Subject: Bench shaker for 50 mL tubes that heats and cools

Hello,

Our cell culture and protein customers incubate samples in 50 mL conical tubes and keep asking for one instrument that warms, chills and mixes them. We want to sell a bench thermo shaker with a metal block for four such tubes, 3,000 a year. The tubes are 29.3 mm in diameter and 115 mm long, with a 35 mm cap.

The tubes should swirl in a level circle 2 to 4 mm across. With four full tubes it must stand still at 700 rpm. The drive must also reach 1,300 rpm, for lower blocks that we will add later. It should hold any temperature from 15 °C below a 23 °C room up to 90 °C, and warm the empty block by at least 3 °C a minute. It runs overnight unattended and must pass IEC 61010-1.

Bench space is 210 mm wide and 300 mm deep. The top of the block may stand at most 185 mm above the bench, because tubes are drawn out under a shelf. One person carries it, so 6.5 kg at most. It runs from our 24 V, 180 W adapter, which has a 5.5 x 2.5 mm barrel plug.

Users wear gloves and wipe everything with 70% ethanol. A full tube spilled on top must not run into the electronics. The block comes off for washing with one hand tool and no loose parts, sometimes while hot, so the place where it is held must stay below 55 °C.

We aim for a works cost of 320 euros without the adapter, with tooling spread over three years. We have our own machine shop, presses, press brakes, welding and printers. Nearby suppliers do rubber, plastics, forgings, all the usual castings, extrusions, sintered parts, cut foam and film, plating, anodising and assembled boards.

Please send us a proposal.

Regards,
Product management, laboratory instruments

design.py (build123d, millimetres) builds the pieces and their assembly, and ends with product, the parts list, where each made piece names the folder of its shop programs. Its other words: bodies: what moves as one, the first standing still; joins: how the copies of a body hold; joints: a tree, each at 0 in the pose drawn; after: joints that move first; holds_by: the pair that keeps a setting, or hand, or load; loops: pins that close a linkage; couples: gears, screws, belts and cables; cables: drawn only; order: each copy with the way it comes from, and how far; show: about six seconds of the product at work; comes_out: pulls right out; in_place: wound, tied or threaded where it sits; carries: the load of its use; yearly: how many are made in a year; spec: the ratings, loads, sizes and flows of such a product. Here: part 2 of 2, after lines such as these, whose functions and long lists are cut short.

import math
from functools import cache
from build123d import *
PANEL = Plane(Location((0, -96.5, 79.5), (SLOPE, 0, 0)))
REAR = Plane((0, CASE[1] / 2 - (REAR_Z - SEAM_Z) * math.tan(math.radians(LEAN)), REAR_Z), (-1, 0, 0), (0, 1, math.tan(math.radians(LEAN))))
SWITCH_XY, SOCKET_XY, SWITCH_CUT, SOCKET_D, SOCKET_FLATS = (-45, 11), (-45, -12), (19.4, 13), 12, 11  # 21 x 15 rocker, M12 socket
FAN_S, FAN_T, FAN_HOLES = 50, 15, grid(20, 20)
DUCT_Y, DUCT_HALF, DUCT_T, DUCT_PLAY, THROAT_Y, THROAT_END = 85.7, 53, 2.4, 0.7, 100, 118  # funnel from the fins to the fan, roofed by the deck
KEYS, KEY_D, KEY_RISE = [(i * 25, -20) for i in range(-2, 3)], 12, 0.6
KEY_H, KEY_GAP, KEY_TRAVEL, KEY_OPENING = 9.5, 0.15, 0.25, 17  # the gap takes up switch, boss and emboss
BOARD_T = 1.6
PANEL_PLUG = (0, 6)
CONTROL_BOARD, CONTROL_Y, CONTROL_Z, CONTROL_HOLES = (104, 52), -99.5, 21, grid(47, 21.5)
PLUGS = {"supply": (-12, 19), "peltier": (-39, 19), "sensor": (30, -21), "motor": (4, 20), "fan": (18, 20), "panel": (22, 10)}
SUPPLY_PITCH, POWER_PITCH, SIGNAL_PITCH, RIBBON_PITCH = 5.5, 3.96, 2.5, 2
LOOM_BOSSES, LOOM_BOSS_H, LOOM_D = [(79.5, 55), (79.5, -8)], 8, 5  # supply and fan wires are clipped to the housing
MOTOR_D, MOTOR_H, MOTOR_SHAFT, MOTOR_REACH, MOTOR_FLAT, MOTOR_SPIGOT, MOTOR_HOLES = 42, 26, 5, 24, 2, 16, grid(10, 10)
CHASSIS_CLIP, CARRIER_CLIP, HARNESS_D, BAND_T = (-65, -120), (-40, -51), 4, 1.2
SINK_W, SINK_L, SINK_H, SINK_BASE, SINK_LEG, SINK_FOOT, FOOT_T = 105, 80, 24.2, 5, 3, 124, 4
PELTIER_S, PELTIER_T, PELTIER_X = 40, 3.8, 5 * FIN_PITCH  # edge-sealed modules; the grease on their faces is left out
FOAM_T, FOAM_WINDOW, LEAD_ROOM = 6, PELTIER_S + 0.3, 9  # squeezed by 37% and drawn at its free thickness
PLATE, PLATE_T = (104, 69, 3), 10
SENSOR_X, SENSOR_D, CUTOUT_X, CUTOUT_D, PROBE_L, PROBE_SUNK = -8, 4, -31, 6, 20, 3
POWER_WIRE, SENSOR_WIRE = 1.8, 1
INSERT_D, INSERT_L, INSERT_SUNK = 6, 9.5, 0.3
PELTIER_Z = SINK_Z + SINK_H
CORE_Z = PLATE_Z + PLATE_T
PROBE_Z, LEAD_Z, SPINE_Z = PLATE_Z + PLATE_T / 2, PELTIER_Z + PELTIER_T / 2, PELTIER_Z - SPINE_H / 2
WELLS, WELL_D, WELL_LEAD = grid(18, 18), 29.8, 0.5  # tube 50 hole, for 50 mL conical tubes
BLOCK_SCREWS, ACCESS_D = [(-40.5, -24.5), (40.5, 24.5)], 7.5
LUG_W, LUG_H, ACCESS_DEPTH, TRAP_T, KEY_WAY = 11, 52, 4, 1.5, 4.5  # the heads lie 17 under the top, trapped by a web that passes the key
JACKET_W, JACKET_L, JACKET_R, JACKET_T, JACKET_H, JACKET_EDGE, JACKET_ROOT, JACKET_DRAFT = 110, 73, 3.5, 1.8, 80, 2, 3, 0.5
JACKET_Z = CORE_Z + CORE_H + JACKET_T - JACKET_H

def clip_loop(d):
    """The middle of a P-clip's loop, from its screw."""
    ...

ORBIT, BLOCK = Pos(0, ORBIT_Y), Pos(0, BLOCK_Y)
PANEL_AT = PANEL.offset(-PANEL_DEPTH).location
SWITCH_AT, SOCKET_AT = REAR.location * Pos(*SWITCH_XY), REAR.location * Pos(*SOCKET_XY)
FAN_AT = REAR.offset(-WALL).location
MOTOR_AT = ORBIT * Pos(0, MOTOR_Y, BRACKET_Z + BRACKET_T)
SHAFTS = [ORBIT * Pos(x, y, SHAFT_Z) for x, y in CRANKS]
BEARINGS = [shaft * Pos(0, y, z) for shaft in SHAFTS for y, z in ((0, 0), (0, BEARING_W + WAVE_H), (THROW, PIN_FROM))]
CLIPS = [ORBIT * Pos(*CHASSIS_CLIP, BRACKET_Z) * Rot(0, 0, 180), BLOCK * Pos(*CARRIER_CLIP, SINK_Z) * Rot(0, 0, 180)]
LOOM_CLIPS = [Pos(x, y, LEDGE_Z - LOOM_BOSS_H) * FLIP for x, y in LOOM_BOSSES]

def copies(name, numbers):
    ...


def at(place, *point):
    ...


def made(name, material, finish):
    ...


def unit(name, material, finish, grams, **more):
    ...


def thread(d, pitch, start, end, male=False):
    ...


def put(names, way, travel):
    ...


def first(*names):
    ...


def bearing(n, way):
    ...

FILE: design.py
def crank_steps(i, *on_collar):
    """A crank gets its bearings on the bench, each pressed by its inner ring."""
    return {"group": CRANK_BODIES[i], "steps": [
        first(CRANK_SHAFTS[i]), *on_collar, bearing(3 * i + 2, BELOW), put(f"Wave washer-{i + 1}", BELOW, 30), bearing(3 * i + 1, BELOW),
        put(f"Circlip-{2 * i + 1}", BELOW, 15), bearing(3 * i + 3, ABOVE), put(f"Circlip-{2 * i + 2}", ABOVE, 10)]}


def hinge(name, on, place, axis=(0, 0, 1), **more):
    return {"name": name, "type": "hinge", "on": on, "moves": name, "at": at(place), "axis": list(axis), **more}


def wire(finish, d, *points):
    return {"d": d, "finish": f"{finish} rubber", "through": [list(p) for p in points]}


def pin(plug, n, pitch):
    x, y = PLUGS[plug]
    return "frame", [x + n * pitch, CONTROL_Y + y, CONTROL_Z + BOARD_T], BELOW


def lead(x, y, z, way=(0, -1, 0)):
    return "platform", at(BLOCK, x, y, z), list(way)


def in_clip(body, place, d, dx, dz):
    x, z = clip_loop(d)
    return body, at(place, x + dx, 0, z + dz), FRONT


def loom(dx, dz):
    """From the rear wall through both clips under the deck; the slack lies in the console, where nothing moves."""
    return [("frame", [66 + dx, 102, 63 - dz], FRONT), *[in_clip("frame", place, LOOM_D, dx, dz) for place in LOOM_CLIPS],
            ("frame", [62 + dx, -60, 58 - dz], FRONT), ("frame", [36, -82 - dx, 54 - dz], LEFT)]


def harness(dx, dz):
    """From the platform through its clip, a slack loop and the clip on the chassis."""
    return [lead(CUTOUT_X - dx - 2.5 * dz, -SINK_L / 2 - 1.2, PELTIER_Z - 3, BELOW), in_clip("platform", CLIPS[1], HARNESS_D, dx, dz),
            ("frame", at(CLIPS[1], dx + 8, 33, 4 + dz), FRONT), in_clip("frame", CLIPS[0], HARNESS_D, dx, dz)]


def from_probe(x, d):
    """Out of the plate, and down in the collar's notch."""
    return [lead(x, PROBE_SUNK - PLATE[1] / 2, PROBE_Z), lead(x, -(PLATE[1] + d) / 2, PROBE_Z - 3, BELOW)]


ABOVE, BELOW, FRONT, BACK, LEFT, RIGHT = [0, 0, 1], [0, 0, -1], [0, -1, 0], [0, 1, 0], [-1, 0, 0], [1, 0, 0]
OUT_OF_PANEL, INTO_PANEL, OUT_OF_REAR, INTO_REAR = list(PANEL.z_dir), list(-PANEL.z_dir), list(REAR.z_dir), list(-REAR.z_dir)
CRANK_BODIES, CRANK_SHAFTS = ["orbit", "left idler", "right idler"], ["Drive eccentric-1", "Eccentric-1", "Eccentric-2"]
LOCKED = [("Drive set screw", 1, "Drive pulley-1"), ("Motor set screw", 1, "Motor pulley-1"), ("Weight screw", 1, "Counterweight-1"), ("Motor screw", 4, "Motor-1"),
          ("Sink screw", 4, "Carrier-1"), ("Clamp screw", 4, "Heat sink-1"), ("Clip screw", [1], "Chassis-1"), ("Clip screw", [2], "Carrier-1"),
          ("Bracket screw", 2, "Chassis-1"), ("Chassis screw", 4, "Chassis-1"), ("Foot screw", 4, "Chassis-1"), ("Thread insert", 2, "Thermal plate-1")]
LEAD_X, LEAD_Y = 16, -PELTIER_S / 2  # where the leads leave a module
GRIP = at(BLOCK, -JACKET_W / 2, 0, JACKET_Z + JACKET_H - 25)
TURNS = 12 * 360  # frees a block screw
FAN = "axial fan 50 x 50 x 15, 24 V 2 W, 6300 rpm, 31 m3/h, with tacho"  # the fast type: it brings the sink to about 0.5 K/W, and the block to 4 C in a room at 23
MOTOR = "brushless motor 42 x 26, 24 V 20 W, 4000 rpm, with driver, PWM input and tacho, shaft 5 x 24"
DISPLAY = "segment LCD module 94 x 24 with driver and LED backlight, 5 V"
KEY = "surface-mount key switch, 6 square, 9.5 high, 1.6 N, 0.25 travel"
SWITCH = "snap-in rocker switch 21 x 15, one pole, 24 V 10 A"
SOCKET = "DC barrel socket, panel 5.5 x 2.5, M12, 24 V 8 A"

product = {
    "name": "Heating and cooling thermo shaker with a block for four 50 mL tubes",
    "yearly": 3000,
    "pieces": {
        **made("Housing", "ABS V0", "white plastic"), **made("Base", "ABS V0", "#454f57 plastic"),
        **made("Deck surround", "PC-ABS V0", "#d4d4d4 plastic"), **made("Overlay", "PC", "#3b4a55 plastic"),
        **made("Block jacket", "PBT-GF30", "#333333 plastic"), **made("Block core", "aluminium 6061-T6", "dark grey anodised aluminium"),
        **made("Thermal plate", "aluminium 6061-T6", "aluminium"), **made("Foam seal", "foam", "black foam"),
        **made("Heat sink", "aluminium 6063-T6", "aluminium"), **made("Carrier", "aluminium A380", "aluminium"),
        **made("Chassis", "cast iron", "dark grey paint"), **made("Eccentric", "steel C45", "steel"),
        **made("Drive eccentric", "steel C45", "steel"), **made("Drive pulley", "aluminium 6061-T6", "aluminium"),
        **made("Motor pulley", "aluminium 6061-T6", "aluminium"), **made("Counterweight", "mild steel S235", "zinc steel"),
        **made("Motor bracket", "steel DC01", "zinc steel"), **made("Control board", "FR4", "green"), **made("Panel board", "FR4", "green"),
        **made("Belt cover", "steel DC01", "zinc steel"), **made("Window pane", "PC", "clear"), **made("Surround tape", "foam", "grey foam"),
        **made("Plate collar", "foam", "black foam"), **made("Grip pad", "foam", "black foam"),
        **made("Warning label", "PC", "#f5c400 plastic"),
        **{name: {"bought": standard} for name, standard in {  # the bearings are sealed (2RS)
            "Inner ring": "BEARING 698", "Outer ring": "BEARING 698", "Case screw": "TAPPING 3.5x13", "Fan screw": "TAPPING 4.8x13",
            "Loom screw": "TAPPING 2.9x9.5", "Panel screw": "TAPPING 2.2x9.5", "Board screw": "TAPPING 2.9x9.5", "Jacket screw": "TAPPING 3.5x13",
            "Foot screw": "ISO4762 M4x16", "Bracket screw": "ISO4762 M4x10", "Clip screw": "ISO4762 M4x10", "Sink screw": "ISO4762 M4x12",
            "Clamp screw": "ISO4762 M3x16", "Motor screw": "ISO7045 M3x6", "Chassis screw": "ISO7045 M4x12",
            "Weight screw": "ISO4026 M3x6", "Drive set screw": "ISO4026 M3x6", "Motor set screw": "ISO4026 M3x6"}.items()},
        **{name: {"bought": standard, "material": "stainless steel", "finish": "stainless steel"} for name, standard in {"Block screw": "ISO4762 M4x60", "Dowel": "ISO2338 5x14"}.items()},
        "Thread insert": unit("closed-end threaded insert M4 in M6 x 9.5", "stainless steel", "stainless steel", 1.2,
                              threads=[thread(INSERT_D, 1, [0, 0, -INSERT_L], [0, 0, 0], True), thread(4, 0.7, [0, 0, 1 - INSERT_L], [0, 0, 0])]),
        "Wave washer": unit("wave spring washer for bearing 626, 18.6 x 15.3 x 0.25, 25 N", "spring steel", "bright steel", 0.172, flexible=True),
        "Circlip": unit("shaft circlip DIN 471 8 x 0.8, groove 7.6 x 0.9", "spring steel", "blackened steel", 0.24, flexible=True),
        "Belt": unit("PU round belt 3 mm, welded endless, 300 long", "rubber PU", "green", 2.5),  # stretched by 6%
        "Motor": unit(MOTOR, "aluminium and copper", "aluminium", 160, threads=[thread(3, 0.5, [x, y, 0], [x, y, 6]) for x, y in MOTOR_HOLES]),
        "Motor shaft": unit(MOTOR, "steel", "steel", 6),
        "Fan frame": unit(FAN, "pbt, glass-filled", "black plastic", 16), "Fan rotor": unit(FAN, "pbt, glass-filled", "black plastic", 11),
        "Peltier module": unit("Peltier module 40 x 40 x 3.8, 12 V 62 W, rated to 150 C", "alumina ceramic", "white", 24),
        "Temperature sensor": unit("NTC thermistor probe 10k, 4 x 20", "stainless steel", "steel", 1),
        "Thermal cut-out": unit("bimetal thermal cut-out 6 x 20, 120 C, opens when hot, 10 A", "brass", "nickel", 2),
        "Sink cut-out": unit("bimetal thermal cut-out 6 x 20, 80 C, opens when hot, 10 A", "brass", "nickel", 2),
        "Insulating bush": unit("insulating shoulder washer M3, PPS", "PPS-GF40", "brown plastic", 0.1),
        "Spring washer": unit("conical spring washer DIN 6796 M3, 7 x 3.2 x 0.6", "spring steel", "blackened steel", 0.14),  # drawn flat
        "Display": unit(DISPLAY, "glass", "black", 24), "Display segments": unit(DISPLAY, "polariser film", "white", 0.01),  # the segments lie inside the glass
        "Key switch": unit(KEY, "pa6", "black plastic", 0.25), "Key button": unit(KEY, "pom", "grey plastic", 0.1),
        "Power switch": unit(SWITCH, "pa66", "black plastic", 3), "Rocker": unit(SWITCH, "pa66", "black plastic", 1),
        "DC socket": unit(SOCKET, "pa6, glass-filled", "black plastic", 2.6, threads=[thread(SOCKET_D, 1, [0, 0, -14], [0, 0, 0], True)]),
        "Socket nut": unit(SOCKET, "brass", "nickel", 2, threads=[thread(SOCKET_D, 1, [0, 0, -4.3], [0, 0, 0])]),
        "Cable clip": unit("nylon P-clip 4 mm, 10 wide, M4, black", "pa6", "black plastic", 0.55, flexible=True),
        "Loom clip": unit("nylon P-clip 5 mm, 10 wide, M4, black", "pa6", "black plastic", 0.6, flexible=True),
        "Foot": unit("rubber foot 20 x 10 with steel washer, screw hole M4, 9 kg", "rubber", "black rubber", 3.4),
    },
    "bodies": {
        "frame": ["Base-1"],
        "motor": ["Motor shaft-1", "Motor pulley-1", "Motor set screw-1"],
        **{name: [CRANK_SHAFTS[i], *copies("Inner ring", range(3 * i + 1, 3 * i + 4)), *copies("Circlip", (2 * i + 1, 2 * i + 2)),
                  *(["Drive pulley-1", "Drive set screw-1", "Counterweight-1", "Weight screw-1"] if i == 0 else [])] for i, name in enumerate(CRANK_BODIES)},
        "platform": ["Carrier-1", *copies("Outer ring", (3, 6, 9)), "Heat sink-1", *copies("Sink screw", 4), *copies("Peltier module", 2), "Foam seal-1", "Thermal plate-1",
                     "Plate collar-1", *copies("Dowel", 2), *copies("Thread insert", 2), "Temperature sensor-1", "Thermal cut-out-1", "Sink cut-out-1",
                     *copies("Insulating bush", 4), *copies("Spring washer", 4), *copies("Clamp screw", 4), "Cable clip-2", "Clip screw-2"],
        "block": ["Block core-1", "Block jacket-1", "Jacket screw-1", *copies("Grip pad", 2), *copies("Warning label", 3)],
        **{f"screw {n}": [f"Block screw-{n}"] for n in (1, 2)},
        **{f"key {n}": [f"Key button-{n}"] for n in range(1, 6)},
        "fan": ["Fan rotor-1"], "power": ["Rocker-1"],
    },
    "joins": [
        ["Overlay-1", "Housing-1", "glue"], ["Overlay-1", "Window pane-1", "glue"], ["Power switch-1", "Housing-1", "snap"], ["Display-1", "Panel board-1", "solder"],
        *[[name, "Panel board-1", "solder"] for name in copies("Key switch", 5)],
        ["Temperature sensor-1", "Thermal plate-1", "glue"], ["Thermal cut-out-1", "Thermal plate-1", "glue"], ["Sink cut-out-1", "Heat sink-1", "glue"],
        ["Surround tape-1", "Housing-1", "glue"], ["Surround tape-1", "Deck surround-1", "glue"],
        *[[name, "Block jacket-1", "glue"] for name in copies("Grip pad", 2) + copies("Warning label", 3)], *[[name, "Thermal plate-1", "press"] for name in copies("Dowel", 2)],
        ["Block jacket-1", "Block core-1", "glue"], ["Plate collar-1", "Thermal plate-1", "glue"],  # silicone sealant: round the wells' mouths, on the lugs, round the plate
        *[[f"Outer ring-{n + 1}", "Carrier-1" if n % 3 == 2 else "Chassis-1", "glue"] for n in range(9)],  # retaining compound
        *[[name, tapped, "glue"] for screw, count, tapped in LOCKED for name in copies(screw, count)],  # threadlocker
        *[[f"Inner ring-{n + 1}", CRANK_SHAFTS[n // 3], "press"] for n in range(9)],
        *[[f"Circlip-{n + 1}", CRANK_SHAFTS[n // 2], "snap"] for n in range(6)],
    ],
    "joints": [
        hinge("motor", "frame", MOTOR_AT), *[hinge(name, "frame", place) for name, place in zip(CRANK_BODIES, SHAFTS)],
        hinge("platform", "orbit", BEARINGS[2]), hinge("fan", "frame", FAN_AT, REAR.z_dir),
        hinge("power", "frame", SWITCH_AT * Pos(0, 0, 1), REAR.y_dir, range=[0, 20]),
        *[{"name": f"key {n}", "type": "slide", "on": "frame", "moves": f"key {n}", "at": at(PANEL_AT, *key, KEY_H), "axis": INTO_PANEL, "range": [0, KEY_TRAVEL]}
          for n, key in enumerate(KEYS, 1)],
        {"name": "block", "type": "slide", "on": "platform", "moves": "block", "at": at(BLOCK, 0, 0, CORE_Z), "axis": ABOVE, "range": [0, 20],
         "comes_out": True, "holds_by": "hand", "after": {"screw 1": TURNS, "screw 2": TURNS}},
        *[{"name": f"screw {n}", "type": "screw", "on": "platform", "moves": f"screw {n}", "at": at(BLOCK, *place, CORE_Z), "axis": ABOVE, "pitch": 0.7,
           "range": [0, TURNS], "comes_out": True} for n, place in enumerate(BLOCK_SCREWS, 1)],
    ],
    "loops": [{"between": [name, "platform"], "at": at(place), "axis": ABOVE} for name, place in zip(CRANK_BODIES[1:], BEARINGS[5::3])],
    "couples": [{"follows": "orbit", "drive": "motor", "between": ["Drive pulley-1", "Motor pulley-1"], "belt": "Belt-1"}],
    "cables": [
        wire("red", 2, ("frame", at(SOCKET_AT, 0, 0, -18), INTO_REAR), ("frame", at(SOCKET_AT, -3, 11, -25), ABOVE), ("frame", at(SWITCH_AT, 0, 0, -19.5), OUT_OF_REAR)),
        wire("red", 2, ("frame", at(SWITCH_AT, -7, 0, -19.5), INTO_REAR), *loom(-1, -0.8), pin("supply", 0, SUPPLY_PITCH)),
        wire("black", 2, ("frame", at(SOCKET_AT, 0, -4, -18), INTO_REAR), *loom(1, -0.8), pin("supply", 1, SUPPLY_PITCH)),
        # In series: the sink's cut-out, the plate's cut-out and both modules
        wire("red", POWER_WIRE, lead(-1.5, -SINK_L / 2, SPINE_Z), lead(-12, -SINK_L / 2 - 2.5, SPINE_Z - 4, LEFT), *harness(-0.9, 0)[1:], pin("peltier", 0, POWER_PITCH)),
        wire("red", POWER_WIRE, *from_probe(CUTOUT_X + 0.9, POWER_WIRE), lead(CUTOUT_X + 6, -SINK_L / 2 + 1, LEAD_Z, RIGHT),
             lead(-6, -SINK_L / 2 - 3, SPINE_Z + 3, RIGHT), lead(1.5, -SINK_L / 2, SPINE_Z, BACK)),
        wire("red", POWER_WIRE, *from_probe(CUTOUT_X - 0.9, POWER_WIRE), *[lead(x, y, LEAD_Z, BACK) for x, y in ((CUTOUT_X - 0.9, LEAD_Y - LEAD_ROOM - 3), (-PELTIER_X - LEAD_X, LEAD_Y))]),
        wire("black", POWER_WIRE, lead(LEAD_X - PELTIER_X, LEAD_Y, LEAD_Z), lead(0, LEAD_Y - 3, LEAD_Z, RIGHT), lead(PELTIER_X - LEAD_X, LEAD_Y, LEAD_Z, BACK)),
        wire("black", POWER_WIRE, lead(PELTIER_X + LEAD_X, LEAD_Y, LEAD_Z), *[lead(x, LEAD_Y - dy, LEAD_Z, LEFT) for x, dy in ((PELTIER_X, 2.5), (0, 6), (-PELTIER_X, 2.5))],
             *[lead(CUTOUT_X + 0.9, y, PELTIER_Z + 1) for y in (LEAD_Y - LEAD_ROOM, -SINK_L / 2 + 2)], *harness(0.9, 0), pin("peltier", 1, POWER_PITCH)),
        *[wire("white", SENSOR_WIRE, *from_probe(SENSOR_X + side / 2, SENSOR_WIRE), lead(SENSOR_X - 5, side / 2 - SINK_L / 2, LEAD_Z, LEFT), *harness(0, 1.2 * side), pin("sensor", n, SIGNAL_PITCH))
          for n, side in enumerate((-1, 1))],
        *[wire(colour, 1.2, ("frame", at(MOTOR_AT, 1.5 * n - 2.25, -MOTOR_D / 2, 5), FRONT), pin("motor", n, SIGNAL_PITCH)) for n, colour in enumerate(("red", "black", "blue", "yellow"))],
        *[wire(colour, 1.2, ("frame", at(FAN_AT, -FAN_S / 2, 20 + 1.3 * n, -4), RIGHT), ("frame", [DUCT_HALF, THROAT_END, 70 + 1.3 * n], RIGHT),
               *loom(1.25 * (n - 1), 1), pin("fan", n, SIGNAL_PITCH)) for n, colour in enumerate(("red", "black", "yellow"))],
        wire("grey", 4, ("frame", at(PANEL_AT, *PANEL_PLUG, -BOARD_T), INTO_PANEL), pin("panel", 4.5, RIBBON_PITCH)),
    ],
    "order": [
        first("Base-1"),
        {"group": "drive", "steps": [
            first("Chassis-1"), crank_steps(0, put("Counterweight-1", ABOVE, 20), put("Weight screw-1", BACK, 15)), crank_steps(1), crank_steps(2),
            *[put(f"@{name}", ABOVE, 35) for name in CRANK_BODIES], put("Carrier-1", ABOVE, 15), put("Drive pulley-1", BELOW, 20), put("Drive set screw-1", BACK, 15),
            {"group": "motor", "steps": [first("Motor bracket-1"), put(["Motor-1", "Motor shaft-1"], ABOVE, 25), put(copies("Motor screw", 4), BELOW, 25),
                                         put("Motor pulley-1", BELOW, 20), put("Motor set screw-1", BACK, 20)]},
            put("@motor", ABOVE, 30), put(copies("Bracket screw", 2), ABOVE, 25),
            {"group": "thermal stack", "steps": [
                first("Heat sink-1"), put("Sink cut-out-1", FRONT, 25), put("Foam seal-1", ABOVE, 10), put(copies("Peltier module", 2), ABOVE, 10),
                {"group": "plate", "steps": [first("Thermal plate-1"), put(copies("Dowel", 2), ABOVE, 10), put(copies("Thread insert", 2), ABOVE, 15),
                                             put(["Temperature sensor-1", "Thermal cut-out-1"], FRONT, 25), put("Plate collar-1", ABOVE, 20)]},
                put("@plate", ABOVE, 10), put(copies("Insulating bush", 4), ABOVE, 15), put(copies("Spring washer", 4), ABOVE, 15), put(copies("Clamp screw", 4), ABOVE, 25)]},
            put("@thermal stack", ABOVE, 30), put(copies("Sink screw", 4), ABOVE, 50), put(copies("Cable clip", 2), ABOVE, 70), put(copies("Clip screw", 2), ABOVE, 80)]},
        put("@drive", ABOVE, 70), put(copies("Foot", 4), BELOW, 10), put(copies("Foot screw", 4), BELOW, 30),
        put("Control board-1", ABOVE, 20), put(copies("Board screw", 4), ABOVE, 20),
        {"group": "top", "steps": [
            first("Housing-1"), put("Surround tape-1", ABOVE, 30), put("Deck surround-1", ABOVE, 30),
            {"group": "panel", "steps": [first("Panel board-1"), put(["Display-1", "Display segments-1"], OUT_OF_PANEL, 10),
                                         *[put([f"Key switch-{n}", f"Key button-{n}"], OUT_OF_PANEL, 10) for n in range(1, 6)]]},
            put("@panel", INTO_PANEL, 90), put(copies("Panel screw", 5), INTO_PANEL, 80),
            {"group": "keypad", "steps": [first("Overlay-1"), put("Window pane-1", INTO_PANEL, 10)]}, put("@keypad", OUT_OF_PANEL, 10),
            {"put": ["Fan frame-1", "Fan rotor-1"], "path": [[0, -3, 0], [0, 0, -60]]}, put(copies("Fan screw", 4), OUT_OF_REAR, 20),
            put(["Power switch-1", "Rocker-1"], OUT_OF_REAR, 25), put("DC socket-1", OUT_OF_REAR, 25),
            {"put": ["Socket nut-1"], "path": [[20 * v for v in INTO_REAR], [0, 0, -45]]}, put(copies("Loom clip", 2), BELOW, 50), put(copies("Loom screw", 2), BELOW, 60)]},
        put("@top", ABOVE, 80), put(copies("Case screw", 4), BELOW, 80),
        {"put": ["Belt-1"], "in_place": "wound"}, put("Belt cover-1", BELOW, 15), put(copies("Chassis screw", 4), BELOW, 25),  # the belt is stretched on through the hatch
        {"group": "jacket", "steps": [first("Block jacket-1"), *[{"put": [f"Grip pad-{n}"], "path": [[side * 0.8, 0, 0], [0, 0, -80]]} for n, side in ((1, -1), (2, 1))],
                                       put("Warning label-1", ABOVE, 10), put("Warning label-2", BACK, 10), put("Warning label-3", FRONT, 10)]},
        {"group": "block", "steps": [first("Block core-1"), put(copies("Block screw", 2), ABOVE, 65), put("@jacket", ABOVE, 85), put("Jacket screw-1", BELOW, 85)]},
        put("@block", ABOVE, 25),
    ],
    "show": [{"move": {"power": 20}, "seconds": 0.4}, {"light": True, "seconds": 0.4}, {"move": {"key 5": KEY_TRAVEL}, "seconds": 0.2}, {"move": {"key 5": 0}, "seconds": 0.2},
             {"move": {"motor": 7200, "fan": 7200}, "seconds": 5, "steady": True}],
    "carries": [{"on": ["Block core-1"], "newtons": 3}],
    "spec": {
        "size": [190, 265, None], "volts": 24, "watts": 150,  # from an outside adapter
        "rpm": 1500,
        "range_c": [-5, 100],
        "hot": {"Thermal plate-1": 100, "Block core-1": 100},  # the jacket's top and long sides then reach 80 to 95 beside the wells; the keypad and three labels warn of it
        "mates": [["Block core-1", "tube 50 hole"]], "wetted": [], "meets": ["water", "ethanol"],
        "acts": [
            {"act": "switch on", "joint": "power", "from": 0, "to": 20, "grip": "Rocker-1", "at": at(SWITCH_AT, 6, 0, 4.4), "hold": "Housing-1",
             "by": ["the bought switch's over-centre spring"], "curve": [[0, 1], [7, 3], [11, 0], [19, -1], [20, 3]], "source": "usual for such a switch"},
            {"act": "tube into hole", "mate": "tube 50", "from": 66, "to": 0, "at": at(BLOCK, *WELLS[0], JACKET_Z + JACKET_H), "hold": "Block core-1",
             "by": [], "curve": [[66, -0.13], [0, -0.13]], "source": "worked for an empty tube; 50 mL of sample add 0.5 N"},
            {"act": "key press", "joint": "key 5", "from": 0, "to": KEY_TRAVEL, "grip": "Overlay-1", "at": at(PANEL.location, *KEYS[4], KEY_RISE), "hold": "Housing-1",
             "by": ["the bought switch's dome", "the overlay's embossed film"], "curve": [[0, 0.5], [0.14, 2.7], [0.21, 2.4], [KEY_TRAVEL, 3.6]], "source": "worked"},
            {"act": "tube from hole", "mate": "tube 50", "from": 0, "to": 66, "at": at(BLOCK, *WELLS[0], JACKET_Z + JACKET_H), "hold": "Block core-1",
             "by": [], "curve": [[0, 0.13], [66, 0.13]], "source": "worked for an empty tube; 50 mL of sample add 0.5 N"},
            {"act": "undo block screw with a 3 mm key", "joint": "screw 1", "from": 0, "to": TURNS, "grip": "Block screw-1", "at": at(BLOCK, *BLOCK_SCREWS[0], CORE_Z + LUG_H + 4),
             "hold": "Block jacket-1", "by": [["Block screw-1", "Block core-1"], ["Block screw-1", "Thread insert-1"]], "curve": [[0, 900], [20, 15], [TURNS, 10]], "source": "worked"},
            {"act": "lift", "joint": "block", "from": 0, "to": 20, "grip": "Block jacket-1", "at": GRIP, "hold": "Housing-1",
             "by": [], "curve": [[0, 4.4], [20, 4.4]], "source": "worked"},
            {"act": "seat block", "joint": "block", "from": 20, "to": 0, "grip": "Block jacket-1", "at": GRIP, "hold": "Housing-1",
             "by": [], "curve": [[20, -4.4], [0, -4.4]], "source": "worked"},
            {"act": "tighten block screw with a 3 mm key", "joint": "screw 1", "from": TURNS, "to": 0, "grip": "Block screw-1", "at": at(BLOCK, *BLOCK_SCREWS[0], CORE_Z + LUG_H + 4),
             "hold": "Block jacket-1", "by": [["Block screw-1", "Block core-1"], ["Block screw-1", "Thread insert-1"]], "curve": [[TURNS, 10], [20, 15], [0, 1200]], "source": "worked"},
        ],
    },
}
